**Kick-off: explosion-proof wheeled inspection robot**

Refineries and chemical plants send people round the same gas-hazard areas every shift to look, listen and sniff for leaks. They want a robot to do the round. We build hazardous-area equipment and will sell it to them directly, about 100 a year. Ours is a sheet-metal and machining shop. A dedicated forming tool needs at least 500 parts a year.

**Duty**
- Zone 1, gas group IIB, to the IEC 60079 series; IP66. If its protection fails, it makes itself safe and stays so until a person resets it.
- Eight hours per charge at an average of 250 W. Recharge unattended within 10 hours, with no bare contacts.
- 0.8 m/s on the level, 25° ramps, and kerbs 100 mm high.
- Sites can supply instrument air and nitrogen at 7 bar, and mains power at the dock.

**Size**
- At most 1,350 mm long, 900 mm wide, and 1,000 mm high with the head in any pose.
- Turns round within a 1,600 mm circle.
- At most 300 kg, for a van's tail lift. Site cranes must be able to lift it.

**What it carries**
- A zoom camera and a thermal camera that look all round without unwinding, and from straight up to straight down, at 25°/s or more. The zoom camera must see at night and in rain.
- Gas detection on both sides, and its own navigation under pipe racks and in open yards.
- Some customers will replace the camera head with other equipment of up to 30 kg.

**Rough handling**
- 150 N from a hand leaning on the front of a camera.
- 850 N up through one wheel at a kerb.
- 1,800 N when a robot with locked wheels is dragged away.
- An emergency stop that works in every mode. A robot with flat batteries must still roll when towed.

The designer's answer:

**What the plant asks of the chassis**

With a 30 kg module I count 235 kg. On a 25° ramp that pulls back with 235 × 9.81 × sin 25° = 974 N, or 195 N m at wheels of 200 mm radius. If the rear half carried everything, each rear corner would need 97 N m.

A 100 mm kerb is harder. A 400 mm wheel meets its edge 60° from the vertical, so a wheel on a fixed axle needs a push of 1.73 times its load. Tyres of 600 mm would still need 1.12 times, and would lift a 905 mm tall robot above the height limit. I choose eight wheels in pairs on four swinging arms. A wheel comes off with four M10 bolts, an inner one after the outer ones beside it.

**Arms that unload their own front wheel**

Each arm pivots at its middle, with a wheel 125 mm to either side. At its 30° stops the wheels differ by 250 × sin 30° = 125 mm in height. The 400 mm tyres overlap at this spacing, so alternate wheels run 55 mm further out, which leaves 10 mm between the 45 mm tyres.

A motor in every wheel would take eight power leads across moving pivots in a gas zone. One motor per arm stays inside the hull. Its shaft passes through the hollow pivot and carries an 18-tooth sun, which drives two 26-tooth idlers and two 30-tooth wheel gears, all module 2.5. The 18:30 ratio leaves 0.4 of the wheels' torque acting on the arm. A pair carries 503 N of a 205 kg robot. At a grip of 0.8 its tyres pass 503 × 0.8 × 0.2 = 80 N m, so the arm gets 32 N m, which takes 32 / 0.25 = 128 N off the leading wheel, half its share.

**Torque, speed and the shafts**

A 400 W servo gives 1.27 N m at 3,000 rpm. Through a 60:1 gearbox, the 5:3 arm and 0.83 efficiency, that is 105 N m per pair, against the 97 needed. At 5,000 rpm the wheels turn at 50 rpm, or 1.05 m/s. The 2 N m motor brake holds 200 N m at the wheels before losses.

Straight gearmotors would need about 189 mm each, and there are 312 mm between opposite mounting faces. Right-angle units fit, with their motors toward the ends and raised 15° over the hull's ramps.

The outer wheel's shaft is the worst loaded. The 850 N acts 87 mm beyond its outer bearing, which gives 74 N m and 48 MPa in 25 mm of 42CrMo4. If one wheel takes the whole 160 N m, torsion adds 52 MPa there, and is 88 MPa at the keyways. Gears and drive shafts are case-hardened 16MnCr5.

**A hull that keeps gas out**

A flameproof box must hold an explosion inside; I allow 1 MPa. A flat floor 330 mm wide then sees 0.5 × 1 × (330/t)², so even 12 mm plate reaches 378 MPa, above the yield of S355. A purged hull holds 2 to 25 kPa, and at 25 kPa the 3.04 mm floor sees about 150 MPa.

So the hull is a gas-tight weldment with plant nitrogen inside. Before power is enabled, a flow sensor must count 300 l through its 51 l, which takes 10 minutes at 30 l/min, and a person must turn a key. Either of two pressure sensors trips the batteries below 200 Pa, and they stay off. A 0.5 l bottle makes up leaks between purges; it is filled to 200 bar, which the plant's 7 bar supply can't do. Each site therefore has to buy a nitrogen booster driven by its instrument air, which we must choose before the first delivery. If the regulator stuck open, 0.5 × 200 = 100 l would rush into the 51 l hull and far exceed 25 kPa, so a restrictor ahead of the regulator passes 10 l/min at most. With the purge's 30 l/min that makes 40, and the relief valve vents 45 at 25 kPa; this is to be tested with the regulator jammed open. At 30 bar, when the robot goes home, the restrictor still passes 1.5 l/min, a leak that would empty a full bottle in about an hour. An eight-hour round allows 0.5 × 170 / 480 = 0.18 l/min; the hull's leak is to be measured.

The tub is laser-cut and bent from one plate. The 14.5 mm flange is milled flat after welding, because the lid O-rings need it. Two ribbed 6061 lids are held by 14 M8 screws each.

**A small head can be flameproof**

Round housings take internal pressure well, so the camera head needs no purge. They are 6061, most of them turned, with long threads, 19 mm spigots or narrow shaft gaps as flame paths. Windows are cemented and clamped by a threaded ring.

Pan and tilt use the same worm unit: a stepper, a single-start worm and a 60-tooth bronze wheel, rated 7.4 N m. Tilt needs less than 1 N m, mostly for the lamp and wiper, which hang below the axis. Pan needs less than 0.3 N m to reach 30°/s in half a second, plus seal drag. A hand on a camera puts 150 × 0.1 = 15 N m on the tilt axis. That is more than the motor gives, but the worm's 3.6° lead angle locks it. The same hand loads each pan bearing with 150 × 0.172 / 0.048 = 540 N, or the upper one with 150 × 0.292 / 0.048 = 910 N if it pushes backward, well within a 6005's static rating of about 6 kN. A slip ring gives endless pan.

The pedestal's six M8 screws enter 24 mm ribs in the front lid, and other top equipment uses the same holes.

**Sheet metal, and one casting die**

The cover is laser-cut and bent 5052, welded into two halves that part at the column and come off with 16 M4 screws, after the access plates and with the cameras turned clear. At 100 robots a year most parts are cut, bent, turned or milled. Wheel and tyre are the exceptions: 800 a year justify a rubber mould and a gravity die, which asks for draft in its windows and even walls. Solid conductive tyres are cured onto the rims, so static can drain to the ground; the resistance through the greased bearings is to be measured.

**Power, bought units and leads**

Two 25.6 V, 50 Ah batteries in series hold 2,560 Wh. With 40 Ah they would hold 2,048 Wh, only 2% more than eight hours take, and would miss them once aged or cold. Each battery is 186 mm long along the hull, which leaves 1.8 mm to the gearboxes. A sealed wireless pad gives each battery 5 A at 29 V. I buy the gearmotors, drives, computer, router, purge controller, lidar, satellite receiver, gas detectors, cameras and bearings. The lidar serves under pipe racks, and the satellite antennas in open yards.

Outside leads leave through glands in the hull's end walls and not through the lids. Only the head's leads pass the front lid; the cameras' supply and data go through the slip ring, up the hollow spindle and into the hollow tilt shaft, with spare loops in the column. The stop button has two channels. Either one cuts all drives and closes the brakes without firmware. A tow position releases the brakes, and an outside 24 V socket can do so when the batteries are flat.

**Assembly and service**

Weld, machine and paint the hull, then lower in the gearmotors and fit the pivots. Batteries, trays and lids follow, then arms, panels, pedestal, column, cover, cameras and wheels. Purge and test last.

The price of a sealed hull is access. A battery change means removing the access plates, a cover half (at the rear, the rod antennas first), a lid with all it carries (at the front, the head) and a tray, and then purging again. A gearmotor needs the same access, and its arm off as well.

**Check against the brief**

- Tooling rule: met; the wheel's die and the tyre's mould each make 800 parts a year.
- Length, width, height: met. 1,194 of 1,350 mm over nose and horn; 776 of 900 mm over the rims; 826 mm with the cameras level and 905 of 1,000 mm at the worst tilt.
- Turning circle: met at 1,410 of 1,600 mm. Turning torque is estimated at 70 N m a pair and is to be tested, as is tyre wear.
- Mass: the design figure is 205 kg, and a rougher sum of the groups gives 234 kg. Either stays under 300 kg with a 30 kg module; to be weighed.
- Crane lift: four M12 eyebolt holes in the lids; to be proof-loaded. The cover must come off first.
- Speed: met, 1.05 m/s by gearing against 0.8.
- 25° ramp: torque met at 235 kg. At 234 + 30 = 264 kg, the same worst case asks 109 N m. That is 4% over the continuous rating but well within the 160 N m peak, for the short time that a ramp lasts; motor heating on a long one is to be tested. Grip on wet steel must reach tan 25° = 0.47 and is to be tested; the smooth tyres may need a tread.
- 100 mm kerb: the arms have the travel; the climb is to be tested.
- Eight hours: met on paper, 2,560 / 250 = 10.2 h when new and 2,560 × 0.8 / 250 = 8.2 h at 80% capacity. The margin is then 2%, so batteries that are both aged and cold may miss it; a cold run at 80% capacity is to be tested. If it fails, batteries must be changed sooner.
- Recharge: eight hours draw 2,000 / 51.2 = 39 Ah, which the 5 A pad returns in 7.8 h before losses and the final taper; to be tested with a dock, which is still to be chosen. New batteries that were run flat need 50 / 5 = 10 h before losses, and so take longer than 10 hours. That miss stays open: the pad must give more than 5 A, or buyers must agree to count from an eight-hour round. No bare contacts: met.
- Zone 1, IIB and IP66: designed for, to be certified. Hydrogen areas (IIC) are excluded.
- Safe state and manual reset: provided by the latched purge controller; to be proved in certification.
- Head movement: met, with endless pan at 30°/s and ±90° of tilt at 40°/s, against 25. Straight down, the robot's own body hides the ground. Night and rain: a lamp and a wiper, which clears the lens's view but not the pane's far edge; the lamp's reach is to be tested.
- Gas detection and navigation: fitted; to be tested on site.
- 30 kg module: 883 N at 3 g is 147 N per M8 screw; each module's overhang must be checked, and its foot must seal the lid's hand hole.
- 150 N on a camera: under 50 MPa in the tilt shaft (303 yields at 190), but 15 / 0.024 = 625 N on the tilt wheel's teeth, and a push backward puts 150 × 0.14 / 0.024 = 875 N on the pan wheel's; to be tested. One tooth alone would see 875 / (10 × 0.8 × 0.42) = 260 MPa, about the bronze's yield. There is no slip clutch, so a much harder blow goes into the worm wheel's teeth; coarser ones or a clutch must be settled before release.
- 850 N at a wheel: the shaft holds, as its 48 MPa, even tripled for a notch, is far below the 750 MPa yield of quenched and tempered 42CrMo4; the complete arm is to be tested.
- 1,800 N tow: 13 MPa beside the eye's hole; the bending of the 3 mm wall behind it must be worked out, and the weld is to be pull-tested.
- Stop and towing: the stop is provided in every mode, and towing with flat batteries while the hull is purged; both to be tested on each robot. An unpurged hull takes the outside 24 V only under a gas-free permit. Without one a flat, unpurged robot won't roll: sites must accept that, or the brakes need a hand release.

design.py (build123d, millimetres) builds the pieces and their assembly, and ends with product, the parts list, where each made piece names the folder of its shop programs. Part 1 of 5:

FILE: design.py
"""Explosion-proof inspection robot: eight wheels on four planetary swing arms, and a pan-tilt camera head."""

import re
from collections import defaultdict
from functools import cache
from math import acos, atan, atan2, cos, degrees, hypot, pi, radians, sin, sqrt, tan

from build123d import *


def ring(d, count, start=0):
    """Points evenly spaced on a pitch circle."""
    return [(d / 2 * cos(radians(start + k * 360 / count)), d / 2 * sin(radians(start + k * 360 / count))) for k in range(count)]


def pairs(*points):
    """Each point and its mirror image across x = 0."""
    return [(side * x, y) for x, y in points for side in (1, -1)]


def quads(*points):
    return [(x, side * y) for x, y in pairs(*points) for side in (1, -1)]


# ---- Threads, keys and bought bearings
PITCH = {3: 0.5, 4: 0.7, 5: 0.8, 6: 1, 8: 1.25, 10: 1.5, 12: 1.75}
CORE = {3: 2.5, 4: 3.3, 5: 4.2, 6: 5, 8: 6.8, 10: 8.5, 12: 10.2}
CLEAR = {3: 3.4, 4: 4.5, 5: 5.5, 6: 6.6, 8: 9, 10: 11}
FINE = 1.5  # pitch of every gland, bezel and sleeve thread
CLINCH_HOLE, STANDOFF_HOLE = {4: 5.4, 6: 8.75}, 7.1
KEYS = {4: (4, 2.5, 1.8), 6: (6, 3.5, 2.8), 8: (7, 4, 3.3)}  # DIN 6885 width: height, depth in the shaft, depth in the hub
BEARINGS = {"6000": (10, 26, 8), "6004": (20, 42, 12), "6005": (25, 47, 12), "6204": (20, 47, 14), "6205": (25, 52, 15), "6804": (20, 32, 7)}
PIVOT_BORE, PIVOT_SEAT, PIVOT_WIDTH, PIVOT_CUP = 50, 72, 15, 12  # taper roller bearing 32910
SEAL_SEAT = 7.5  # depth of a lip seal's bore
PIN_FIT, CUP_FIT, NEEDLE_FIT = 0.03, 0.05, 0.02  # interference of an idler's pin, of the pivot's cups, and of a drawn needle cup (N6)
RING_FIT = 0.02  # clearance of a bearing's standing ring, which slides into place so that no press works through the balls
SLIDE_FIT = 0.03  # clearance of a hub or collar on its shaft
JOURNAL_FIT = 0.01  # interference of an inner ring that turns under the drive's load, with nothing to clamp it
DRIVE_JOURNAL, WHEEL_JOURNAL = BEARINGS["6004"][0] + JOURNAL_FIT, BEARINGS["6204"][0] + JOURNAL_FIT
DOWEL_HOLE = 3 + SLIDE_FIT  # a worm bracket's dowels are tight in the bracket, and slide into its carrier
GROOVES = {1.5: (2, 1.2), 2: (2.65, 1.6), 3: (4, 2.3)}  # an O-ring's cord: width and depth of its groove
CORD, LID_CORD = 2, 3
GASKET_T, GASKET_GAP = 0.5, 0.4  # a flat gasket as cut and as squeezed
CENTRE_D, CENTRE_DEPTH = 2, 1.73  # a shaft's 60 degree centre hole

# ---- Wheels
TYRE_D, TYRE_W, TYRE_CHAMFER, RIM_D = 400, 45, 5, 303
AXLE_Z = TYRE_D / 2
RIB_D, RIB_FOOT, RIB_TIP = 359, 9, 6  # a rib on the rim keys the tyre against skid turns
PIVOT_Y, ARM_REACH = 267.5, 125
INNER_WHEEL_X, STAGGER = 312, 55  # the hub's face
TYRE_BACK, DISC_T, WHEEL_PILOT, RIM_STEP = -25, 6, 50, (274, -11.5)
WHEEL_BOLTS = ring(84, 4)
WINDOWS, WINDOW_R, WINDOW_L, WINDOW_W, WINDOW_CLOCK, DIE_DRAFT = 6, 113, 86, 33, 14, 3
HUB_D, HUB_T, HUB_BARREL, HUB_NECK, HUB_L, HUB_PILOT_L = 104, 10, 48, 40, 27, 3
HUB_NECK_L, SPACER_D, SPACER_COLLAR = 12, 35, 15
CAP_T, CAP_BOSS, CAP_H, CAP_FLOOR = 3.5, 26, 11, 3
CAP_SCREWS = ring(41, 6, 30)

# ---- Lower panels
SHEET, SHEET_R = 1.52, 1.6
PANEL_X, PANEL_Y, PANEL_TOP = 197.5, 535, 390
BELLY_Z, BELLY_Y, RAMP = 130, 420, 58
RAMP_Y, RAMP_Z = BELLY_Y + RAMP, BELLY_Z + RAMP
PANEL_LIP, PANEL_RETURN, TRUNNION_HOLE = 21, 20, 126
PANEL_SCREW_Z, CORNER_SCREW_Y = 358, 525.5
FLANGE_SCREWS = [(k * 177, PANEL_SCREW_Z) for k in range(-2, 3)]
CORNER_SCREWS_Z = (201, 281, PANEL_SCREW_Z)
END_SCREWS = pairs((168, 280), (88, 200))
RELIEF_Z, RELIEF_H, RELIEF_X = 281, 15, 191
CHARGER_Z, PORT_HOLE, FILLER_AT = 288, 30, (88, 245)

# ---- Cover
COVER_X, SKIRT_Z, SHOULDER_Z, DECK_Z, ROOF_Z, LEAN = 207.5, 368, 402, 474, 583, 25
CORNER_Y, TIP_X, TIP_Y = 548, 49, 596
DECK_Y, ROOF_Y = {-1: -358, 1: 396}, {-1: -126, 1: 204}  # where the front (-1) and rear (1) slopes begin and end
COLUMN_Y, SEAM, WELD_GAP = -53.5, 0.5, 0.1
SKIRT_SCREW_Z, SEAM_SCREW = 375.5, 8.5
SKIRT_SCREWS_Y = (168, 292, 508)
POD_Y, POD_L, POD_Z, POD_CHEEK_Z, POD_RELIEF = 485, 108, 386, 410, 2
POD_X = COVER_X + WELD_GAP + SHEET
ROOF_HOLE = 139
ACCESS_Y, ACCESS_UP, ACCESS_L, ACCESS_W = 12.5, 103, 186, 136
ACCESS_SCREWS = quads((54, 62), (87, 45))
ACCESS_WINDOW, GROMMET_AT, GROMMET_HOLE = (144, 110), -83, 11
DETECTOR_AT, DETECTOR_LUGS = (-2.5, -10), ring(116, 3, 90)
DISC_D, DISC_Y, DISC_EARS = 120, {-1: -291, 1: 310}, pairs((86, 0))
LIDAR_Y, LIDAR_D, LIDAR_TOP, LIDAR_HOLE = -449, 89, 555, 114
BEACON_Y, BEACON_TOP, BEACON_DOME, BEACON_HOLE = -199, 574, 25, 38
NOSE_CAMERA_Z, NOSE_BEZEL_D = 426.5, 66
MICROPHONE_AT, STOP_AT, SELECTOR_AT = (-90, -546), (-68, 435), (68, 435)
STOP_H, SELECTOR_H = 11, 18
ANTENNAS, ANTENNA_D, ANTENNA_TOP = pairs((189, 455), (189, 510)), 19, 664
SOUNDER_Y, SOUNDER_H, SOUNDER_SCREWS = 542, 46, [(0, -17), (0, 17)]
CABLE_HOLE = 12
EX_GLAND_D, EX_GLAND_THREAD, EX_GLAND_L, EX_GLAND_HOLE = 20, 15, 28, 30  # a flameproof M20 gland, and the hole that it passes

# ---- Gas-tight hull to IEC 60079-2: purged with nitrogen, and kept at 2 to 25 kPa so that no plant gas gets in
PLATE, TUB_PLATE, TUB_R = 4.76, 3.04, 5
TUB_X, WALL_X, FLANGE_Z, FLANGE_PLATE, FLANGE_T = 176, 170, 351.5, 15.88, 14.5
FLOOR_Z, LID_Z = BELLY_Z + TUB_PLATE, FLANGE_Z + FLANGE_T
FLANGE_X, FLANGE_Y = PANEL_X - SHEET, 504
HATCH_X, HATCH_Y, HATCH_L = 160, 249, 438
CABLE_WAYS, CABLE_WAY, WAY_R = pairs((115, 320)), (80, 44), 10
BULKHEAD_WAYS = [(at, CABLE_WAY) for at in CABLE_WAYS] + [((0, 220), (240, 110))]
FILL_SOCKET_D, FILL_SOCKET_L, GAS_INLET_AT, SWITCH_AT = 22.225, 14, (130, 190), (22, 230)
WALL_PORTS = {  # in the end walls; the purge runs from one corner of the hull to the opposite one
    -1: {"Relief valve": (-130, 240)}, 1: {"Fill valve": (130, 240), "Purge key": (-145, 250), "Recovery socket": (-112, 222)}}
PORT_L, PORT_STUD, PURGE_Z = 42, 22, 314  # a wired fitting's stud reaches into the hull, and keeps its lead off the wall
TOW_EYE_T, TOW_EYE_AT, TOW_EYE_HOLE, TOW_EYE_R, TOW_EYE_FOOT = 6.35, (508, 160), 22, 22, (24, 36)  # the foot: up the rear wall, and down the ramp
POST_D, TRAY_Z, TRAY_T, TRAY_X, TRAY_L = 12.7, 290, 3.04, 157, 428
LEDGE_W, LEDGE_T, LEDGE_L, TRAY_SCREW_X = 22, 6.35, 400, 150
LEDGE_X, LEDGE_SCREWS = WALL_X - PLATE - WELD_GAP - LEDGE_W / 2, (-186, -62, 62, 186)
TRAY_SCREWS = pairs(*[(TRAY_SCREW_X, HATCH_Y + y) for y in LEDGE_SCREWS])
LID_T, LID_X, LID_L, LID_Y, LID_SKIN, LID_SINK = 19.05, 195, 503, 252.5, 6, 6.5
LID_TOP = LID_Z + LID_T
LID_SCREWS = pairs(*[(182, 13 + k * 119.5) for k in range(5)], (91, 13), (91, 491))
LID_POCKETS = [((x, y), (w, 209)) for x, w in ((0, 116), (118, 72), (-118, 72)) for y in (138, 360)]
LID_RING, LIFTING_POINTS = (334, 452, 18), pairs((178, 312))  # for DIN 580 M12 eyebolts (collar 30, shank 20.5), which go in only for a lift
EYEBOLT_RELIEF = (12.7, 3)  # in the flange, under each shank
GLAND_D, GLAND_HOLE, GLAND_PITCH, GLAND_X, GLAND_Z = 16, 16.2, 28, 150, 334
GLAND_ROW = pairs(*[(GLAND_X - k * GLAND_PITCH, GLAND_Z) for k in range(4)])
GLANDS = {  # in the end walls, so that no cable ties a lid down
    -1: dict(zip(("left detector", "right detector", "beacon", "microphone", "lidar", "satellite", "nose camera", "bottle"), GLAND_ROW)),
    1: dict(zip(("antenna 1", "antenna 2", "antenna 3", "antenna 4", "selector", "stop", "sounder", "satellite", "front charge", "rear charge"),
                GLAND_ROW + pairs((GLAND_X - GLAND_PITCH / 2, GLAND_Z - 26))))}
BOTTLE_D, BOTTLE_L, BOTTLE_Y, BOTTLE_H, REGULATOR_D, REGULATOR_L, GAS_INLET_H = 70, 230, 96, 44, 44, 50, 18
BOTTLE_PORTS = {"outlet": (1, GAS_INLET_AT[0]), "fill": (1, 156), "sensor": (-1, 156)}  # on the regulator: toward which end, and where
CLAMPS, CLAMP_EARS, CLAMP_FOOT = pairs((70, BOTTLE_Y)), [(0, 50), (0, -50)], 6
DECK_POST_L, DECK_PLATE_T = 75, 3.04
DECK_PLATE_Z = LID_TOP + DECK_POST_L
LIDAR_POSTS, BEACON_POSTS, BRIDGE_POSTS = pairs((70, -408), (70, -482)), pairs((70, BEACON_Y)), pairs((163, 428), (163, 484), (70, 462))
LIDAR_SCREWS, NOSE_CAMERA_Y, NOSE_CAMERA_SCREWS = ring(76, 4, 45), -520, ring(40, 3, 90)
NOSE_BODY_D, NOSE_BODY_L, NOSE_THREAD, NOSE_FLOOR, NOSE_BORE = 64, 68, 56, EX_GLAND_THREAD, 50
NOSE_BEZEL_T, NOSE_HOOK_Z, NOSE_MODULE_SCREWS, NOSE_MODULE_T = TIP_Y + NOSE_CAMERA_Y - NOSE_BODY_L, 3, pairs((19, 0)), 3

# ---- Wheel drive and swing arm, as distances from the middle of the robot
BOSS_X, BOSS_L, BOSS_WEB, BOSS_D, FLANGE_D, SPIGOT_D = 156, 24, 8, 118, 120, 84
GEARBOX_PILOT, GEARBOX_PCD, GEARBOX_BORE, GEARBOX_RATIO, MOTOR_RISE, MOTOR_AXIS = 50, 70, 19, 60, 15, -92
GEARBOX_SCREWS, TRUNNION_PCD = ring(GEARBOX_PCD, 4, 45 + MOTOR_RISE), 104
TRUNNION_X, TRUNNION_T, TRUNNION_L, TRUNNION_SPIGOT, SEAL_LAND = BOSS_X + BOSS_L, 10, 67, 9, 55
PIVOT_X, PIVOT_CLIP, PIVOT_NUT_H = 200, 2.5, 14
NUT_X = PIVOT_X + 2 * PIVOT_WIDTH + PIVOT_CLIP
DRIVE_D, BUSH_D, BUSH_L, DRIVE_SEAL = 28, 34, 30, 40
MODULE, BACKLASH, GEAR_W, GEAR_BOSS, GEAR_HUB, GEAR_HUB_D, GEAR_BORE = 2.5, 0.2, 18, 2, 14, 40, 25
SUN_TEETH, IDLER_TEETH, GEAR_TEETH = 18, 26, 30  # 5:3 down to the wheels; 0.4 of their torque reacts on the arm, and lifts its leading wheel onto a step
IDLER_REACH = MODULE * (SUN_TEETH + IDLER_TEETH) / 2
CASE_X, CASE_DEPTH, CASE_BACK, CASE_RIB, CASE_BOSS = 249, 20.6, 8, 45, 57.5
CASE_L, CASE_W, GEAR_ROOM, PIVOT_BOSS_D, WHEEL_BOSS_D = 360, 100, 2.5, 86, 60
SOCKET_ROOM, SOCKET_DEPTH = 80, 13  # for a size 10 lock-nut socket, 78.5 across
ARM_COVER_T, ARM_COVER_BOSS, ARM_COVER_BOSS_D, SUN_BOSS, SUN_BOSS_D = 12, 25, 66, 15, 50
GEAR_X, ARM_COVER_X = CASE_X + 1, CASE_X + CASE_DEPTH + GASKET_GAP
ARM_SCREWS, JACK_SCREWS = quads((30, 42), (87, 42)) + pairs((174, 0)), [(58, 44), (-58, -44)]
IDLERS, AXLES = pairs((IDLER_REACH, 0)), pairs((ARM_REACH, 0))
PIN_D, PIN_L, PIN_DEPTH, NEEDLE_D, IDLER_W = 16, 45, 17, 22, 18.7
WHEEL_SHAFT_X, DRIVE_SHAFT_X = 209, 124
WHEEL_PLAY, DRIVE_PLAY = 0.3, 0.3  # end play behind a wheel shaft's inner bearing, and at each end of the drive shaft
DRIVE_COLLAR = BOSS_X + 3 + DRIVE_PLAY - DRIVE_SHAFT_X
ARM_SWING, STOP_SLEEVE_D, STOP_BUSH_D, STOP_BUSH_L = 30, 13, 16, 30
RIB_W = TRUNNION_PCD * sin(radians(60 - ARM_SWING)) - STOP_BUSH_D
GEAR_KEY, HUB_KEY, GEARBOX_KEY = (3, 8, 32), (-12, 8, 25), (18, 6, 32)  # middle (from the gear's back, the hub's face, the shaft's end), width, length

# ---- Pan-tilt head, flameproof to IEC 60079-1 for group IIB: every spigot has 12.5 or more of unbroken land at a gap of 0.15 or less,
# every thread has more than five turns, every screwed-in cover has a locking screw, every window is clamped as well as cemented,
# the O-rings lie outside the flame paths, and every screw hole leaves 3 of wall
TILT_Z, COLUMN_D, COLUMN_TOP, CAMERA_X = 761, 120, 823, 140
COLUMN_Z, COLUMN_BORE, FOOT_D, FOOT_T = 567, 110, 134, 12
CAP_RIM, CAP_THREAD, CAP_HOLLOW, CAP_ROOF = 4, 112, 103, 8  # the cap's seam under the top edge
FLOOR_T, SPIGOT_L, SPIGOT_PLAY, SPIGOT_RING = 6, 19, 0.08, 2.8  # a flameproof spigot: length, play, and its O-ring's distance from the outer end
COLUMN_SCREWS, SPINDLE_SCREWS, HEAD_BOARD_POSTS = ring(122, 6), ring(40, 4, 45), ring(80, 3)
CHEEK_DROP, CHEEK_TOP, SLOT_R = 45, 34, 10  # the two cheeks in the column, from the tilt axis
WORM_MODULE, WORM_TEETH, WORM_D, WORM_BACKLASH, WHEEL_BACKLASH = 0.8, 60, 12.8, 0.05, 0.03
WORM_CENTRES, WORM_LEAD = (WORM_MODULE * WORM_TEETH + WORM_D) / 2, pi * WORM_MODULE
WORM_ANGLE = degrees(atan(WORM_MODULE / WORM_D))
WORM_HALF, WORM_NECK, WORM_SHOULDER, WORM_END, WORM_SET_Z, WORM_SOCKET = 11, 17, 23, 42, -33.5, -19
WORM_WHEEL_W, WORM_WHEEL_HUB, HEAD_SHAFT_D, HEAD_BORE = 10, 6, 20, 11
BRACKET_HALF, BRACKET_TOP, BRACKET_FOOT, BRACKET_GAP, BRACKET_LUG, BRACKET_SPINE, BRACKET_BEVEL = 21.5, 34, 45, 22, 15.5, 10, 5
BRACKET_SCREWS, BRACKET_DOWELS, WORM_CLIP = [(-8.5, 27), (-8.5, -27)], [(6, 25), (6, -25)], (27.2, 1.3)
FRAME_SIDE = [(41.5, -37, 3), (41.5, 30, 3), (36, 42), (4, 42), (4, CHEEK_TOP), (15, CHEEK_TOP, 7), (15, -24, 7), (-13, -24, 3), (-13, -37, 3)]  # toward the worm, up, radius
FRAME_LUG, FRAME_LUG_T, FRAME_LUG_X, FRAME_BEVEL, FRAME_SCREWS = (4, 36), 8, 40, 5, [(34, 10), (34, 30)]
TILT_RANGE, TILT_STOP, FINGER_T, FINGER_L = 90, 95, 6.35, 30
STEPPER_SCREWS, STEPPER_PILOT = quads((15.5, 15.5)), 22  # NEMA 17
READER_SCREWS, ENCODER_L, MOUNT_GRIP = [(-31, 7), (-31, -7)], 16, 10
PEDESTAL_H, PEDESTAL_ROOF, PEDESTAL_X, PEDESTAL_Y, PEDESTAL_L, PEDESTAL_FOOT = 88, 16, 63, -31.5, 163, 14
PEDESTAL_FLANGE, PEDESTAL_ROOM = 80, (110, 142, -33)  # the room's width, length and middle
PEDESTAL_SCREWS, NECK_SCREWS = pairs((71, 15), (71, -38), (71, -91)), ring(84, 4, 45)
NECK_H, NECK_D, NECK_FLANGE, NECK_FLANGE_T, NECK_PILOT, NECK_PILOT_L, NECK_STACK = 86, 62, 100, 8, 54, 10.5, 60
NECK_Z, NECK_SPACER_L = LID_TOP + PEDESTAL_H, NECK_STACK - 2 * BEARINGS["6005"][2]
PAN_WORM_Z = NECK_Z - PEDESTAL_ROOF - BRACKET_HALF
SPINDLE_D, SPINDLE_FLANGE, SPINDLE_TOP = 30, 58, COLUMN_Z - FLOOR_T + SPIGOT_L - PAN_WORM_Z
SLIP_RING_PINS, HAND_HOLE, HAND_HOLE_Y, LEAD_SLOT = ring(35, 3, 90), (84, 54, 12), -72, 14
TILT_BEARING_X, TILT_PLAY, TILT_STEP, TILT_END, TILT_END_D, TILT_MOUTH, CABLE_SLOT = 27, 0.1, 91.5, 109, 18, 1.5, (-19, 13, 9)
TILT_SEAT_X, TILT_COLLAR_X = TILT_BEARING_X + BEARINGS["6804"][2], -WORM_WHEEL_W / 2 - FINGER_T
SLEEVE_D, SLEEVE_END, SLEEVE_SEAL, SLEEVE_FLATS = 36, 81, 30, 34
SLEEVE_THREAD_X, SLEEVE_SEAT_X, SLEEVE_FLANGE, SLEEVE_FLANGE_T, SLEEVE_LOCK, SHAFT_GAP = 42.5, 55.5, 48, 5, [(21, 0)], 0.15
COLLAR_D, COLLAR_X, COLLAR_SET, COLLAR_RING = 42, 82, 5, (10, 17.5)
COLLAR_L = TILT_END - COLLAR_X
HEAD_KEY, TILT_KEY, FLAT_L, FLAT_R = (6, 4, 20), (3, 4, 28), 8, 9  # the worm wheels' keys: middle, width, length; the flats under a collar's set screws
TUBE_D, TUBE_BORE, TUBE_HALF, BEZEL_T, BEZEL_THREAD, BEZEL_SPIGOT = 92, 72, 100, 7, 82, 14
BEZEL_RELIEF, BEZEL_NECK = 3, 2.4  # the relief behind a bezel's thread holds its O-ring: its length, and how far it lies under the thread
LOCK_L, LOCK_LAND, LOCK_MOUTH = 4, 6, 2  # an M3 locking screw; where it is radial, the plain land that it bears on
GLASS_D, GLASS_LIP, BEZEL_PINS = 66, 3, pairs((43, 0))  # the two holes take a pin spanner, and then the locking screws
GUARD_EYE, GUARD_RING, GUARD_SLOTS, GUARD_SLOT = 12, 25, 6, (10, 7)
BACK_D = 96  # a rear cap's rim stands proud of its tube
EARTH_Z, EARTH_D, EARTH_L, EARTH_SEAT = -76, 22.225, 6, 2.5  # on each tube's -x side, clear of the tools that finish the wiper case
REAR_SEAT, REAR_SCREWS = 73, ring(82.5, 4, 45)
SHELF_Y, SHELF_T, SHELF_W, SHELF_END, SHELF_EARS, SHELF_WAY_Z = -26, 2.28, 40, 84, (44, 20), -48
CARRIER_SCREWS, MODULE_SCREWS = pairs((12, -10)), [(0, 25), (0, 75)]
SHIELD_T, SHIELD_POST, SHIELD_SCREWS = 1.21, 15, (64, -64)
SHIELD_POST_D, SHIELD_SEAT_D, SHIELD_SEAT = 9.525, 9.6, 2
SHIELD_TOP = TUBE_D / 2 + SHIELD_POST + SHIELD_T
SHIELD_SECTION = [(17, SHIELD_TOP, 110), (50, 56, 24), (63, 15)]  # across, up, inner radius
SHIELD_SIDE = [(130, 70), (130, 54, 10), (98, 17, 12), (-108, 37, 14), (-118, 56, 10), (-118, 70)]  # forward, up, radius
WIPER_Y, WIPER_CASE_W, WIPER_CASE_Z, WIPER_CASE_L, WIPER_BORE, WIPER_WALL = -64, 44, -6, 80, 30, 6.5
WIPER_BOSS, WIPER_NECK, WIPER_ARM_Z, WIPER_ARM_T, WIPER_SWEEP, WIPER_CABLE_Z = 14, 9, 114, 3.42, 70, 14
WIPER_ARM = [(0, 0), (34, 11), (46, 76)]  # pivot, elbow and tip
WIPER_SCREWS, WIPER_HEADS, WIPER_SEAL, WIPER_PLUG_L, WIPER_GEARHEAD = [(0, 10.5), (0, -10.5)], (5.8, 3.3), (10, 2), 15, 22
WIPER_THREAD_L, WIPER_PLUG_D, WIPER_MOTOR_L, WIPER_LEAD_HOLES = WIPER_PLUG_L + 1.5 * FINE, 34, 48, (5, 8)  # the lead's holes: in the case, in the tube
WIPER_MOUNT_T, WIPER_PIN, WIPER_OVERRUN, WIPER_PRESS = 3.04, (2.5, 16), 2, 0.1
WIPER_MOTOR_Z = WIPER_CASE_L - WIPER_WALL - WIPER_MOUNT_T
WIPER_REACH = WIPER_ARM_Z - WIPER_CASE_Z - WIPER_MOTOR_Z
LEAF_T, LEAF_W, LEAF_DROP, LEAF_FREE, LEAF_RIVETS = 0.3, 6.4, 2.5, 4, [(-1, 0), (3.5, 0)]  # the leaf is bent 4 degrees further than it sits: 2 N on the blade
LEAF_LINE = [(-4.2, 0), (8, 0), (32, -LEAF_DROP), (39, -LEAF_DROP)]  # along the arm from its elbow, and toward the glass
LAMP_D, LAMP_Y, LAMP_Z, LAMP_L, LAMP_BEZEL_T, LAMP_FLOOR = 82, -107.5, 33, 37.5, 6, 10
LAMP_BORE, LAMP_THREAD, LAMP_GLASS, LAMP_POST_Z, LAMP_POST_D, LAMP_POST_HOLE = 66, 70, 55, 50, 19, 12
LAMP_SCREWS, LAMP_PINS, LAMP_POST_HALF = pairs((22, 0)), ring(74, 2, 90), -LAMP_Y / 2 - (TUBE_D + LAMP_D) / 4
PANES = {  # window: its bore, the height of the lip that it lies against, the depth of its rim, and the bore of its DIN 7603 fibre washer
    "Zoom": (72, BEZEL_T - GLASS_LIP, 9, 64), "Thermal": (42, BEZEL_T - GLASS_LIP, 6, 36), "Lamp": (60, LAMP_BEZEL_T - GLASS_LIP, 8, 52), "Nose": (46, NOSE_BEZEL_T - 4, 8, 39)}
CEMENT, PANE_WASHER_T = 0.5, 2  # silicone round a pane, which 50 K strains by 5%
PANE_RING_T, PANE_PITCH, PANE_STEP, PANE_SLOT = 5, 1, 2, (3.2, 1.5)  # the ring behind a pane: its thread is a step wider than the bore
BEZEL_MOUTH = 2 * GROOVES[CORD][1] - BEZEL_NECK  # a housing's mouth is this much wider than its thread
SPIGOT_SEALS = {  # piece: the bore that its O-ring seals, the height of the groove, and the cord
    "Trunnion": (SPIGOT_D, -4.5, CORD), "Column floor": (COLUMN_BORE, FLOOR_T + SPIGOT_RING, CORD), "Spindle": (SPINDLE_FLANGE, SPINDLE_TOP - SPIGOT_L + SPIGOT_RING, CORD),
    "Camera back": (REAR_SEAT, SPIGOT_RING, CORD), "Tilt shaft": (TILT_END_D, TILT_STEP + 2.8, 1.5), "Tilt sleeve": (SLEEVE_D + BEZEL_MOUTH, SLEEVE_SEAT_X - BEZEL_RELIEF / 2, CORD),
    **{name: (thread + BEZEL_MOUTH, -land - BEZEL_RELIEF / 2, CORD)
       for name, thread, land in (("Camera bezel", BEZEL_THREAD, 0), ("Lamp bezel", LAMP_THREAD, 0), ("Nose bezel", NOSE_THREAD, LOCK_LAND), ("Column cap", CAP_THREAD, LOCK_LAND))}}
PEDESTAL_RING = (120, 151, 17)

# ---- Electrics on the two trays, measured from the middle of the robot toward that end
BATTERY, BATTERY_Y, BATTERY_POLES, PAD_T, CUSHION_T = (280, 186, 147.5), 128, pairs((80, 172)), 4, 8
BATTERY_STOP, BATTERY_PLAY = (40, 12, 9.53), 0.5
STOP_REACH = [side / 2 + BATTERY_PLAY + BATTERY_STOP[1] / 2 for side in BATTERY[:2]]
BATTERY_SOCKETS = {"charge": (0, 44), "selector": (40, -93, 118), "enable": (90, -93, 51)}
TRAY_WAYS = [(at, (36, 26)) for at in (*BATTERY_POLES, (0, BATTERY_Y + BATTERY_SOCKETS["charge"][1]))] + [(at, (26, 50)) for at in pairs((108, 420))]
TIE_HOLES = pairs(*[(x, y) for x in (112, 136) for y in (70, 130, 190, 350)])
SOCKET_D, SOCKET_H, STUD_D, STUD_H = 11, 3, 10, 12
IN_AND_OUT = {"in +": (12, -12), "in -": (12, 12), "out +": (-12, -12), "out -": (-12, 12)}
STUDS = {"Fuse holder": IN_AND_OUT, "Contactor": IN_AND_OUT, "Inrush limiter": {"in +": (-12, 12), "in -": (-12, -12)}}  # M6, on top, for ring lugs
UNITS = {  # name: length across, length along, height, places on the front (-1) and rear (1) tray
    "Servo drive": (70, 110, 32, {-1: pairs((54, 398)), 1: pairs((54, 398))}),
    "Computer": (170, 104, 44, {-1: [(0, 94)]}),
    "Radio router": (100, 80, 28, {-1: [(-56, 244)]}),
    "Navigation unit": (100, 80, 28, {-1: [(56, 244)]}),
    "Safety barriers": (70, 36, 36, {-1: [(-56, 314)]}),
    "Antenna barrier": (70, 36, 24, {-1: [(56, 314)]}),
    "Fuse holder": (56, 44, 39, {1: [(100, 226)]}),
    "Contactor": (44, 44, 39, {1: [(6, 226), (-88, 226)]}),
    "Inrush limiter": (70, 52, 39, {1: [(-88, 298)]}),
    "Brake chopper": (66, 52, 32, {1: [(-6, 298)]}),
    "Converter": (96, 52, 24, {1: [(88, 298)]}),
    "Purge controller": (120, 64, 26, {}),  # on the bulkhead
}
SOCKETS = {  # on a unit's top (across, along), or in a side (across, along, up)
    "Servo drive": {"supply": (-12, -42), "supply 2": (12, -42), "CAN": (-16, -14), "CAN 2": (16, -14), "motor": (0, 12), "encoder": (0, 26)},
    "Computer": {"supply": (-85, -20, 25), "router": (-40, 52, 19), "navigation": (40, 52, 19), "audio": (-85, 30, 25), "horn": (-85, 0, 25), "head": (85, 30, 25)},
    "Radio router": {"supply": (-30, -24), "computer": (16, -40, 19), "antenna 1": (-30, -8), "antenna 2": (-30, 8), "lidar": (10, 24), "nose camera": (30, 24)},
    "Navigation unit": {"supply": (30, -24), "computer": (-16, -40, 19), "antenna 1": (30, -8), "antenna 2": (30, 8), "satellite 1": (-30, 10), "satellite 2": (-10, 10)},
    "Safety barriers": {"supply": (-22, -6), "audio": (-8, -6), "field": (20, 6), "bottle": (6, 6)},
    "Antenna barrier": {"in 1": (-24, -6), "in 2": (-8, -6), "out 1": (8, 6), "out 2": (24, 6)},
    "Fuse holder": {"branch": (0, 0)},
    "Contactor": {"coil": (0, -22, 27)},
    "Inrush limiter": {"left": (24, 0), "right": (10, 14), "chopper": (24, -14)},
    "Brake chopper": {"supply": (10, -14)},
    "Converter": {"in": (-30, -14), "out": (30, -14)},
    "Purge controller": {name: (14 * k - 49, -32, 13) for k, name in enumerate(("flow", "key", "recovery", "front sensor", "front battery", "rear battery", "rear sensor", "board"))},
}
CONTROL_BOARD, CONTROL_BOARD_Y, CONTROL_BOARD_POSTS = (160, 100), 94, quads((74, 44))
CONTROL_PLUGS = {"24 V": (60, 40), "selector": (42, 42), "coil 1": (22, 42), "stop": (4, 42), "coil 2": (-14, 42), "drives": (-32, 42), "beacon": (-56, 42),
                 "computer": (58, -38), "battery": (40, -42), "router": (28, -42), "barriers": (16, -42), "navigation": (4, -42), "head": (-14, -42),
                 "left detector": (-34, -42), "right detector": (-52, -42), "pan motor": (-68, 4), "pan encoder": (-68, -20), "purge": (68, -14)}
HEAD_PLUGS = {"slip ring": (0, 36), "tilt motor": (0, -37), "tilt encoder": (23, -27), "zoom": (-15, -22), "thermal": (-31, -15)}
BOARD_T, BOARD_POST_L, HEAD_BOARD_D, HEAD_BOARD_WAY = 1.6, 10, 94, 18

UP, DOWN = (Align.CENTER, Align.CENTER, Align.MIN), (Align.CENTER, Align.CENTER, Align.MAX)
FLIP = Rot(180, 0, 0)


# ======== Sketches and features that many pieces use
def profile(points, plane=Plane.XY):
    """A closed outline. A third number rounds that corner, or chamfers it if negative."""
    with BuildSketch(plane) as sketch:
        with BuildLine():
            Polyline(*[p[:2] for p in points], close=True)
        make_face()
        for x, y, size in (p for p in points if len(p) == 3 and p[2]):
            corner = sketch.vertices().sort_by_distance((x, y, 0))[0]
            fillet(corner, size) if size > 0 else chamfer(corner, -size)
    return sketch.sketch


def turned(*points):
    """Half section of a round piece, from diameters and heights. A third number chamfers that edge, or rounds it if negative."""
    return profile([(p[0] / 2, p[1], -p[2] if len(p) == 3 else 0) for p in points], Plane.XZ)


def mirrored(points):
    """An outline given for x > 0, completed by its mirror image."""
    return [*points, *[(-p[0], *p[1:]) for p in reversed(points)]]


def skins(points, thickness, radius):
    """Both skins of a bent sheet whose metal lies to the left of the points. A third number is that bend's own inner radius."""
    ways = [atan2(b[1] - a[1], b[0] - a[0]) for a, b in zip(points, points[1:])]
    near, far = [], []
    for p, before, after in zip(points, ways[:1] + ways, ways + ways[-1:]):
        turn = (after - before + pi) % (2 * pi) - pi
        inner, reach = p[2] if len(p) == 3 else radius, thickness / cos(turn / 2)
        near.append((*p[:2], (inner + thickness * (turn > 0)) * bool(turn)))
        far.append((p[0] - reach * sin(before + turn / 2), p[1] + reach * cos(before + turn / 2), (inner + thickness * (turn < 0)) * bool(turn)))
    return near, far


def folded(points, plane, thickness=SHEET, radius=SHEET_R):
    near, far = skins(points, thickness, radius)
    return profile(near + far[::-1], plane)


def level(z):
    return Plane.XY.offset(z)


def up(z):
    return Pos(0, 0, z)


def under(z):
    """A face at that height which looks down; x runs as usual and y is reversed."""
    return Plane((0, 0, z), (1, 0, 0), (0, 0, -1))


def holes(face, points, d, depth):
    with Locations(face):
        with Locations(*points):
            Cylinder(d / 2, depth, align=DOWN, mode=Mode.SUBTRACT)


def tapped(face, points, m, depth):
    holes(face, points, m, depth)
    holes(face, points, CORE[m], depth + 2 * PITCH[m])


def counterbored(face, points, m, sink, depth):
    holes(face, points, CLEAR[m], depth)
    holes(face, points, {3: 6.5, 4: 8, 5: 10, 6: 11, 8: 15}[m], sink)


def countersunk(face, points, m, depth):
    """For ISO 10642 screws."""
    with Locations(face):
        with Locations(*points):
            CounterSinkHole(CLEAR[m] / 2, 1.12 * m + 0.04, depth, 90)


def ring_recess(inner, outer, bottom, height):
    revolve(turned((inner, bottom), (outer, bottom), (outer, bottom + height), (inner, bottom + height)), Axis.Z, mode=Mode.SUBTRACT)


def spigot_groove(piece, end=1):
    bore, z, cord = SPIGOT_SEALS[piece]
    width, depth = GROOVES[cord]
    ring_recess(bore - 2 * depth, bore, end * z - width / 2, width)


def face_groove(y, ring_size, cord):
    """For an O-ring, in the face at z = 0."""
    (w, l, r), (width, depth) = ring_size, GROOVES[cord]
    with BuildSketch() as track:
        with Locations((0, y)):
            RectangleRounded(w + width, l + width, r + width / 2)
            RectangleRounded(w - width, l - width, r - width / 2, mode=Mode.SUBTRACT)
    extrude(track.sketch, amount=depth, mode=Mode.SUBTRACT)


def key_seat(d, z, width, length):
    """A closed keyway on the +x side of a shaft."""
    with BuildSketch(Plane.YZ.offset(d / 2 - KEYS[width][1])) as seat:
        with Locations((0, z)):
            SlotOverall(length, width, rotation=90)
    extrude(seat.sketch, amount=width, mode=Mode.SUBTRACT)


def keyway(bore, width):
    """A broached keyway on the +x side of a bore."""
    Box(bore / 2 + KEYS[width][2], width, 400, align=(Align.MIN, Align.CENTER, Align.CENTER), mode=Mode.SUBTRACT)


def gear_outline(module, teeth, backlash, plane, addendum=1):
    """Involute teeth of 20 degrees; one tooth points along x."""
    pitch = module * teeth / 2
    base, tip, root = pitch * cos(radians(20)), pitch + addendum * module, pitch - 1.25 * module
    involute = lambda r: sqrt(max(r / base, 1) ** 2 - 1) - acos(min(base / r, 1))
    half_gap = lambda r: (pi * module / 2 + backlash) / (2 * pitch) + involute(r) - involute(pitch)
    flank = [(r * cos(half_gap(r)), r * sin(half_gap(r))) for r in (root, pitch - 0.2 * module, tip + 0.02)]
    other = [(x, -y) for x, y in flank]
    with BuildSketch() as gap:
        with BuildLine():
            ThreePointArc(*flank)
            Polyline(flank[2], (tip + module, 0), other[2])
            ThreePointArc(*other)
            Line(other[0], flank[0])
        make_face()
    with BuildSketch(plane) as outline:
        Circle(tip)
        with PolarLocations(0, teeth, start_angle=180 / teeth):
            add(gap.sketch, mode=Mode.SUBTRACT)
    return outline.sketch


# ======== Cover and lower panels
def cover_x(z):
    return COVER_X - (z - SHOULDER_Z) * tan(radians(LEAN))


def nose_y(x):
    """How far the pointed end of the cover reaches at that distance from the middle."""
    return TIP_Y - (x - TIP_X) * (TIP_Y - CORNER_Y) / (COVER_X - TIP_X)


def flank_up(z):
    return (z - SHOULDER_Z) / cos(radians(LEAN))


def flank_plane(side):
    return Plane((side * COVER_X, 0, SHOULDER_Z), (0, side, 0), (side * cos(radians(LEAN)), 0, sin(radians(LEAN))))


def slope_plane(end, y):
    """The outside of the front or rear slope."""
    rise = (ROOF_Z - DECK_Z) / (ROOF_Y[end] - DECK_Y[end])
    return Plane((0, y, DECK_Z - SHEET + (y - DECK_Y[end]) * rise), (1, 0, 0), (0, -rise, 1)).offset(SHEET)


def skirt_screws(end):
    return [(y, SKIRT_SCREW_Z) for y in (COLUMN_Y + end * SEAM_SCREW, *[end * y for y in SKIRT_SCREWS_Y])]


def access_nuts(end):
    return [(ACCESS_Y + y, ACCESS_UP + rise) for y, rise in ACCESS_SCREWS if end * (ACCESS_Y + y - COLUMN_Y) > 0]


def cover_top(end):
    """Deck, slope and half of the roof, folded from one strip."""
    deck, roof, seam = DECK_Z - SHEET, ROOF_Z - SHEET, COLUMN_Y + end * SEAM / 2
    line = [(end * TIP_Y, deck), (DECK_Y[end], deck), (ROOF_Y[end], roof), (seam, roof)]
    ear = [(cover_x(deck), POD_Y + POD_L / 2), (POD_X, POD_Y + POD_L / 2, 3), (POD_X, POD_Y - POD_L / 2, 3), (cover_x(deck), POD_Y - POD_L / 2)]
    plan = [(TIP_X, end * TIP_Y), (cover_x(deck), end * nose_y(cover_x(deck))), *(ear if end > 0 else []),
            (cover_x(deck), DECK_Y[end]), (cover_x(roof), ROOF_Y[end]), (cover_x(roof), seam)]
    with BuildPart() as top:
        extrude(folded(line[::-end], Plane.YZ), amount=POD_X + 1, both=True)
        extrude(profile(mirrored(plan)), amount=ROOF_Z + 1, dir=(0, 0, 1), mode=Mode.INTERSECT)
        holes(level(ROOF_Z), [(0, COLUMN_Y)], ROOF_HOLE, SHEET)
        holes(slope_plane(end, DISC_Y[end]), [(0, 0)], DISC_D + 2, SHEET)
        holes(slope_plane(end, DISC_Y[end]), DISC_EARS, CLEAR[4], SHEET)
    return top.part


def make_front_top():
    with BuildPart() as top:
        add(cover_top(-1))
        holes(level(DECK_Z), [(0, LIDAR_Y)], LIDAR_HOLE, SHEET)
        holes(level(DECK_Z), [MICROPHONE_AT], 20.5, SHEET)
        holes(slope_plane(-1, BEACON_Y), [(0, 0)], BEACON_HOLE, SHEET)
    return top.part


def make_rear_top():
    with BuildPart() as top:
        add(cover_top(1))
        holes(level(DECK_Z), [STOP_AT], 42, SHEET)
        holes(level(DECK_Z), [SELECTOR_AT], 32, SHEET)
        holes(level(DECK_Z), ANTENNAS, ANTENNA_D + 4, SHEET)
        holes(level(DECK_Z), [(0, SOUNDER_Y)], CABLE_HOLE, SHEET)
        holes(level(DECK_Z), [(x, SOUNDER_Y + y) for x, y in SOUNDER_SCREWS], CLEAR[5], SHEET)
    return top.part


@cache
def cover_flank(end):
    """Skirt and leaning flank of one half of the cover, on the +x side."""
    deck, roof, seam = DECK_Z - SHEET - WELD_GAP, ROOF_Z - SHEET - WELD_GAP, COLUMN_Y + end * SEAM / 2
    front = lambda x: end * (nose_y(x) - SHEET)
    outline = [(seam, -40), (seam, flank_up(roof)), (ROOF_Y[end], flank_up(roof)), (DECK_Y[end], flank_up(deck)),
               (front(cover_x(deck)), flank_up(deck)), (front(COVER_X), 0), (front(COVER_X), -40)]
    with BuildPart() as flank:
        extrude(folded([(COVER_X, SKIRT_Z), (COVER_X, SHOULDER_Z), (cover_x(ROOF_Z), ROOF_Z)], Plane.XZ), amount=TIP_Y, both=True)
        extrude(profile(outline, flank_plane(1)), amount=30, both=True, mode=Mode.INTERSECT)
        with BuildSketch(flank_plane(1)):
            with Locations((ACCESS_Y, ACCESS_UP)):
                RectangleRounded(*ACCESS_WINDOW, 8)
            with Locations((ACCESS_Y - end * GROMMET_AT, ACCESS_UP)):
                SlotOverall(26, 19)  # room for the grommet
            if end > 0:
                with Locations((POD_Y, 60)):
                    RectangleRounded(POD_L - 6, 100, 3)  # the antennas rise through the pod
        extrude(amount=-SHEET, mode=Mode.SUBTRACT)
        holes(flank_plane(1), access_nuts(end), CLINCH_HOLE[4], SHEET)
        holes(Plane.YZ.offset(COVER_X), skirt_screws(end), CLEAR[4], SHEET)
    return flank.part


def make_front_left_flank():
    return cover_flank(-1)


def make_rear_left_flank():
    return cover_flank(1)


def make_front_right_flank():
    with BuildPart() as flank:
        mirror(cover_flank(-1), Plane.YZ)
    return flank.part


def make_rear_right_flank():
    with BuildPart() as flank:
        mirror(cover_flank(1), Plane.YZ)
    return flank.part


def make_tail():
    """Three upright facets, pointing to -y; the outer two are cut back to the lean of the flanks."""
    top = DECK_Z - SHEET - WELD_GAP
    run = hypot(COVER_X - TIP_X, TIP_Y - CORNER_Y) / (COVER_X - TIP_X)
    with BuildPart() as tail:
        line = [(-COVER_X, -CORNER_Y), (-TIP_X, -TIP_Y), (TIP_X, -TIP_Y), (COVER_X, -CORNER_Y)]
        extrude(folded(line, level(SKIRT_Z)), amount=top - SKIRT_Z, dir=(0, 0, 1))
        for side in (1, -1):
            along = Vector(side * (COVER_X - TIP_X), TIP_Y - CORNER_Y, 0)
            facet = Plane((side * COVER_X, -CORNER_Y, 0), along, along.cross(Vector(0, 0, 1)))
            extrude(profile([(0, SHOULDER_Z), (0, DECK_Z), ((cover_x(DECK_Z) - COVER_X) * run, DECK_Z)], facet), amount=5, both=True, mode=Mode.SUBTRACT)
    return tail.part


def make_nose():
    with BuildPart() as nose:
        add(make_tail())
        holes(Plane.XZ.offset(TIP_Y), [(0, NOSE_CAMERA_Z)], NOSE_BEZEL_D + 2, SHEET)
    return nose.part


def make_antenna_pod():
    """Outer wall and two cheeks that stand on the flank."""
    top, half, bend = DECK_Z - SHEET - WELD_GAP, POD_L / 2, SHEET + SHEET_R
    seat = lambda z: cover_x(z) + WELD_GAP
    with BuildPart() as pod:
        extrude(folded([(seat(top), -half), (POD_X, -half), (POD_X, half), (seat(top), half)], level(POD_Z)), amount=top - POD_Z, dir=(0, 0, 1))
        cheek = [(seat(DECK_Z), DECK_Z), (seat(POD_CHEEK_Z), POD_CHEEK_Z), (seat(DECK_Z), POD_CHEEK_Z)]
        extrude(profile(cheek, Plane.XZ), amount=POD_L, both=True, mode=Mode.SUBTRACT)
        with Locations((POD_X, half, POD_CHEEK_Z), (POD_X, -half, POD_CHEEK_Z)):
            Box(POD_L, 2 * bend + 1, POD_L, align=DOWN, mode=Mode.SUBTRACT)
        with Locations((POD_X, half, top - POD_RELIEF), (POD_X, -half, top - POD_RELIEF)):
            Box(2 * bend + 1, 2 * bend + 1, POD_RELIEF, align=UP, mode=Mode.SUBTRACT)  # bend reliefs at the top corners
    return pod.part


def detector_screws():
    return [(DETECTOR_AT[0] + x, DETECTOR_AT[1] + y) for x, y in DETECTOR_LUGS]


def make_access_plate():
    with BuildPart() as plate:
        with BuildSketch():
            RectangleRounded(ACCESS_L, ACCESS_W, 4)
        extrude(amount=SHEET)
        holes(level(SHEET), ACCESS_SCREWS, CLEAR[4], SHEET)
        holes(level(SHEET), detector_screws(), CLINCH_HOLE[6], SHEET)
        holes(level(SHEET), [(GROMMET_AT, 0)], GROMMET_HOLE, SHEET)
        holes(level(SHEET), [DETECTOR_AT], EX_GLAND_HOLE, SHEET)  # for the gland in the detector's back
    return plate.part

def make_side_panel():
    """Lies in the y-z plane with its outside at x = 0; the same piece serves both sides."""
    with BuildPart() as panel:
        outline = [(BELLY_Y, BELLY_Z), (RAMP_Y, RAMP_Z), (PANEL_Y, RAMP_Z, 2), (PANEL_Y, PANEL_TOP, 2)]
        extrude(profile(mirrored(outline), Plane.YZ), amount=SHEET, dir=(-1, 0, 0))
        edge = Plane((0, BELLY_Y + RAMP / 2, BELLY_Z + RAMP / 2), (1, 0, 0), (0, 1, 1))  # a lip along each ramp closes the gap to the hull
        with BuildPart(edge, mode=Mode.PRIVATE) as relief:
            Box(4 * SHEET, 10, 72)
        lip = extrude(folded([(0, -6), (0, 0), (-PANEL_LIP, 0)], edge), amount=34, both=True, mode=Mode.PRIVATE)
        add([relief.part, relief.part.mirror(Plane.XZ)], mode=Mode.SUBTRACT)
        add([lip, lip.mirror(Plane.XZ)])
        outside = Plane.YZ
        with BuildSketch(outside):
            with Locations(*pairs((PIVOT_Y, (AXLE_Z + BELLY_Z) / 2 - 1))):
                SlotCenterToCenter(AXLE_Z - BELLY_Z + 2, TRUNNION_HOLE, rotation=90)  # open below, so that the panel lifts off over the arms
        extrude(amount=-SHEET, mode=Mode.SUBTRACT)
        holes(outside, FLANGE_SCREWS + pairs(*[(CORNER_SCREW_Y, z) for z in CORNER_SCREWS_Z]), CLEAR[4], SHEET)
        holes(outside, sorted(set(pairs(*skirt_screws(1), *skirt_screws(-1)))), STANDOFF_HOLE, SHEET)
    return panel.part


def end_panel():
    """Faces -y with its outside at y = 0. Its sides turn in behind the side panels, and its top turns out under the nose."""
    half, chin = FLANGE_X, FLANGE_X - 6
    reach = lambda x: PANEL_Y - nose_y(x) + 2 * SHEET
    with BuildPart() as panel:
        line = [(-half, PANEL_RETURN), (-half, 0), (half, 0), (half, PANEL_RETURN)]
        extrude(folded(line, level(RAMP_Z)), amount=SKIRT_Z - 1 - RAMP_Z, dir=(0, 0, 1))
        extrude(folded([(SHEET, SKIRT_Z - 1), (SHEET, SKIRT_Z + 5), (reach(TIP_X), SKIRT_Z + 5)], Plane.YZ), amount=chin, both=True)
        for side in (1, -1):
            corner = [(side * TIP_X, reach(TIP_X)), (side * COVER_X, reach(COVER_X)), (side * COVER_X, reach(TIP_X))]
            extrude(profile(corner, level(SKIRT_Z)), amount=10, both=True, mode=Mode.SUBTRACT)
            holes(Plane((side * half, 0, 0), (0, 1, 0), (side, 0, 0)), [(PANEL_Y - CORNER_SCREW_Y, side * z) for z in CORNER_SCREWS_Z], CLINCH_HOLE[4], SHEET)
        with Locations(*[(x, 0, z) for x, z in pairs((half, RELIEF_Z))]):
            Box(2 * (half - RELIEF_X), 2 * (SHEET + SHEET_R) + 0.4, RELIEF_H, mode=Mode.SUBTRACT)
        holes(Plane.XZ, END_SCREWS, CLEAR[4], SHEET)
    return panel.part


def make_front_panel():
    return end_panel()


def make_rear_panel():
    with BuildPart() as panel:
        add(end_panel())
        holes(Plane.XZ, [(0, CHARGER_Z)], DISC_D + 2, SHEET)
        holes(Plane.XZ, [(x, CHARGER_Z) for x, _ in DISC_EARS], CLEAR[4], SHEET)
        holes(Plane.XZ, [(-x, z) for x, z in WALL_PORTS[1].values()], PORT_HOLE, SHEET)
        holes(Plane.XZ, [(-FILLER_AT[0], FILLER_AT[1])], GLAND_HOLE, SHEET)
    return panel.part


# ======== Wheels; z = 0 is the hub's face
def tyre_seat():
    """The rim's outside from its face to its back; it is drafted from the middle."""
    middle, crown = TYRE_BACK + TYRE_W / 2, RIM_D + TYRE_W * tan(radians(2))
    half = [(RIM_D, TYRE_W / 2), (crown, RIB_FOOT / 2, 2), (RIB_D, RIB_TIP / 2, 1)]
    return [(d, middle + side * z, *rest) for side in (1, -1) for d, z, *rest in half[::side]]


def wheel_section():
    """Flat centre, raised crown, conical dish and flared rim."""
    back, lip = TYRE_BACK, TYRE_BACK + TYRE_W
    return turned((WHEEL_PILOT, 0, 0.5), (WHEEL_PILOT, DISC_T), (148, DISC_T, -4), (172, 18, -16), (268, -4, -3), (278, 12, -12), (295, lip + 1, -2),
                  (RIM_D - 2, lip + 1), *tyre_seat(), (291, back, -2), (288, RIM_STEP[1], -4), (*RIM_STEP, -4), (174, 11.5, -10), (150, 0, -8))


def wheel_windows():
    """They widen toward the face by the die's draft."""
    with BuildPart() as window:
        for z in (TYRE_BACK, TYRE_BACK + TYRE_W):
            with BuildSketch(level(z)):
                Ellipse(WINDOW_W / 2 + z * tan(radians(DIE_DRAFT)), WINDOW_L / 2 + z * tan(radians(DIE_DRAFT)))
        loft(ruled=True)
    return [place * window.part for place in PolarLocations(WINDOW_R, WINDOWS, WINDOW_CLOCK).local_locations]


def make_wheel():
    with BuildPart() as wheel:
        revolve(wheel_section(), Axis.Z)
        add(wheel_windows(), mode=Mode.SUBTRACT)
        holes(level(DISC_T), WHEEL_BOLTS, CLEAR[10], DISC_T)
    return wheel.part


def make_tyre():
    with BuildPart() as tyre:
        revolve(turned(*tyre_seat(), (TYRE_D, TYRE_BACK, TYRE_CHAMFER), (TYRE_D, TYRE_BACK + TYRE_W, TYRE_CHAMFER)), Axis.Z)
    return tyre.part


def make_hub():
    neck, pilot = HUB_NECK_L - HUB_L, WHEEL_PILOT - 0.05
    with BuildPart() as hub:
        revolve(turned((GEAR_BORE, -HUB_L, 0.5), (HUB_NECK, -HUB_L, 1), (HUB_NECK, neck), (HUB_BARREL, neck, 0.5), (HUB_BARREL, -HUB_T, -2), (HUB_D, -HUB_T, 1),
                       (HUB_D, 0, 0.5), (pilot, 0), (pilot, HUB_PILOT_L, 0.5), (GEAR_BORE, HUB_PILOT_L, 0.5)), Axis.Z)
        holes(level(0), WHEEL_BOLTS, 10, HUB_T)
        tapped(level(HUB_PILOT_L), CAP_SCREWS, 3, 6)
        keyway(GEAR_BORE, 8)
    return hub.part


def make_hub_cap():
    """Its middle screw draws the whole stack on the wheel shaft tight."""
    with BuildPart() as cap:
        revolve(turned((CLEAR[8], 0), (WHEEL_PILOT - 0.2, 0, 0.3), (WHEEL_PILOT - 0.2, CAP_T, 0.3), (CAP_BOSS, CAP_T), (CAP_BOSS, CAP_H, 1), (15, CAP_H, 0.3),
                       (15, CAP_FLOOR), (CLEAR[8], CAP_FLOOR)), Axis.Z)
        countersunk(level(CAP_T), CAP_SCREWS, 3, CAP_T)
    return cap.part


def make_hub_spacer():
    """Sets an outboard wheel further out; the hub's neck sits in its collar."""
    end = STAGGER + HUB_NECK_L - 0.2
    with BuildPart() as spacer:
        revolve(turned((GEAR_BORE, 0, 0.5), (HUB_NECK, 0, 1), (HUB_NECK, HUB_NECK_L + 2, 1), (SPACER_D, HUB_NECK_L + 2), (SPACER_D, end - SPACER_COLLAR),
                       (HUB_BARREL, end - SPACER_COLLAR, 1), (HUB_BARREL, end, 0.5), (HUB_NECK + 0.2, end, 0.5), (HUB_NECK + 0.2, STAGGER), (GEAR_BORE, STAGGER, 0.5)), Axis.Z)
    return spacer.part


# ======== Column and cameras; in a camera z points forward and y up
def column_blank(bore):
    top, tilt = COLUMN_TOP - CAP_RIM - COLUMN_Z, TILT_Z - COLUMN_Z
    with BuildPart() as blank:
        revolve(turned((COLUMN_BORE, 0, 1), (FOOT_D, 0, 0.3), (FOOT_D, FOOT_T, 1), (COLUMN_D, FOOT_T), (COLUMN_D, top), *bezel_socket(CAP_THREAD, top, COLUMN_BORE, LOCK_LAND),
                       (COLUMN_BORE, tilt + CHEEK_TOP), (bore, tilt + CHEEK_TOP), (bore, tilt - CHEEK_DROP), (COLUMN_BORE, tilt - CHEEK_DROP)), Axis.Z)
    return blank.part


def make_column():
    """The slot leaves two cheeks, which carry the tilt shaft and the worm's frame."""
    tilt, seat = TILT_Z - COLUMN_Z, BEARINGS["6804"][1] + RING_FIT
    mouth, thread = SLEEVE_D + BEZEL_MOUTH, SLEEVE_THREAD_X - 1
    port = [(0, 0), (seat, 0), (seat, thread - 2.3, 0.5), (SLEEVE_D - FINE, thread - 2.3), (SLEEVE_D - FINE, thread), (SLEEVE_D, thread), (SLEEVE_D, SLEEVE_SEAT_X - BEZEL_RELIEF),
            (mouth, SLEEVE_SEAT_X - BEZEL_RELIEF), (mouth, SLEEVE_SEAT_X, 0.4), (SLEEVE_FLANGE + 0.6, SLEEVE_SEAT_X), (SLEEVE_FLANGE + 0.6, COLUMN_D), (0, COLUMN_D)]
    with BuildPart() as column:
        add(column_blank(TILT_BEARING_X))
        with BuildSketch(level(tilt - CHEEK_DROP)) as slot:
            Circle(COLUMN_BORE / 2)
            Rectangle(2 * TILT_BEARING_X, COLUMN_D, mode=Mode.INTERSECT)
            fillet([v for v in slot.vertices() if abs(v.X) > 1], SLOT_R)
        extrude(amount=CHEEK_DROP + CHEEK_TOP, mode=Mode.SUBTRACT)
        for side in (1, -1):
            outward = Plane((0, 0, tilt), (0, 1, 0), (side, 0, 0))
            revolve(outward * turned(*port), Axis(outward.origin, outward.z_dir), mode=Mode.SUBTRACT)
        tapped(under(0), COLUMN_SCREWS, 4, 7.5)
        tapped(level(tilt + CHEEK_TOP), FRAME_SCREWS, 5, 10)
        holes(lock_face(COLUMN_D, COLUMN_TOP - CAP_RIM - COLUMN_Z), [(0, 0)], 3, LOCK_L)
    return column.part


def make_column_cap():
    """Screws into the column; a hook spanner takes it by the hole at the back of its rim."""
    with BuildPart() as cap:
        revolve(turned(*bezel_outside(COLUMN_D, CAP_RIM, CAP_THREAD, LOCK_LAND), (0, CAP_RIM), (0, CAP_RIM - CAP_ROOF), (CAP_HOLLOW, CAP_RIM - CAP_ROOF),
                       (CAP_HOLLOW, -LOCK_LAND - BEZEL_SPIGOT, 0.5)), Axis.Z)
        holes(Plane.ZX.offset(COLUMN_D / 2), [(CAP_RIM / 2 - 0.3, 0)], 2, 2.5)
    return cap.part


def make_column_floor():
    """Its spigot enters the column, and the spindle's flange enters it from below."""
    top, spigot = FLOOR_T + SPIGOT_L, COLUMN_BORE - SPIGOT_PLAY
    with BuildPart() as floor:
        revolve(turned((SPINDLE_FLANGE, 0, 1), (FOOT_D, 0, 0.5), (FOOT_D, FLOOR_T, 0.3), (spigot, FLOOR_T), (spigot, top, 0.5), (HEAD_SHAFT_D, top, 0.5),
                       (HEAD_SHAFT_D, SPIGOT_L), (SPINDLE_FLANGE, SPIGOT_L)), Axis.Z)
        spigot_groove("Column floor")
        holes(level(FLOOR_T), COLUMN_SCREWS, CLEAR[4], FLOOR_T)
        holes(level(top), SPINDLE_SCREWS, CLEAR[5], FLOOR_T)
        tapped(level(top), HEAD_BOARD_POSTS, 3, 7.5)
    return floor.part


def make_tilt_sleeve():
    """The shaft's flame path; z = 0 is the column's axis. Its nose centres it in the bearing's bore, and its flange seats before the nose meets the bearing."""
    nose, start, relief = BEARINGS["6804"][1] - RING_FIT, TILT_SEAT_X + TILT_PLAY, SLEEVE_SEAT_X - BEZEL_RELIEF
    bore, flange, seal = HEAD_SHAFT_D - SLIDE_FIT + SHAFT_GAP, SLEEVE_SEAT_X + SLEEVE_FLANGE_T, SLEEVE_END - SEAL_SEAT
    with BuildPart() as sleeve:
        revolve(turned((28, start), (nose, start, 0.5), (nose, SLEEVE_THREAD_X), (SLEEVE_D, SLEEVE_THREAD_X, 1), (SLEEVE_D, relief), (SLEEVE_D - BEZEL_NECK, relief),
                       (SLEEVE_D - BEZEL_NECK, SLEEVE_SEAT_X), (SLEEVE_FLANGE, SLEEVE_SEAT_X, 0.3), (SLEEVE_FLANGE, flange, 0.5), (SLEEVE_D, flange), (SLEEVE_D, SLEEVE_END, 0.5),
                       (SLEEVE_SEAL, SLEEVE_END, 0.5), (SLEEVE_SEAL, seal), (bore, seal), (bore, start + 1), (28, start + 1)), Axis.Z)
        with Locations(*[(x, y, SLEEVE_END) for x, y in pairs((SLEEVE_FLATS / 2 + 2, 0))]):
            Box(4, SLEEVE_D, 8, align=DOWN, mode=Mode.SUBTRACT)  # spanner flats
        holes(level(flange), SLEEVE_LOCK, 3, SLEEVE_FLANGE_T)
    return sleeve.part


def collar_faces():
    """Where the collar's two set screws enter, a quarter turn apart."""
    return [Plane((x, y, COLLAR_SET), (0, 0, 1), (x, y, 0)) for x, y in ring(SLEEVE_D, 4)[:2]]


def make_camera_collar():
    """Its ring seats in the camera's tube. The shaft's O-ring passes clear of the set screws' holes into the narrower bore, which is the flame path."""
    (ring_start, ring_end), step = COLLAR_RING, TILT_STEP - COLLAR_X
    with BuildPart() as collar:
        revolve(turned((HEAD_SHAFT_D, 0, 0.5), (SLEEVE_D, 0, 0.5), (SLEEVE_D, ring_start), (COLLAR_D, ring_start, 0.5), (COLLAR_D, ring_end, 0.3), (SLEEVE_D, ring_end),
                       (SLEEVE_D, COLLAR_L, 0.5), (TILT_END_D, COLLAR_L), (TILT_END_D, step, 0.6), (HEAD_SHAFT_D, step)), Axis.Z)
        for face in collar_faces():
            holes(face, [(0, 0)], 6, SLEEVE_D / 3)
    return collar.part
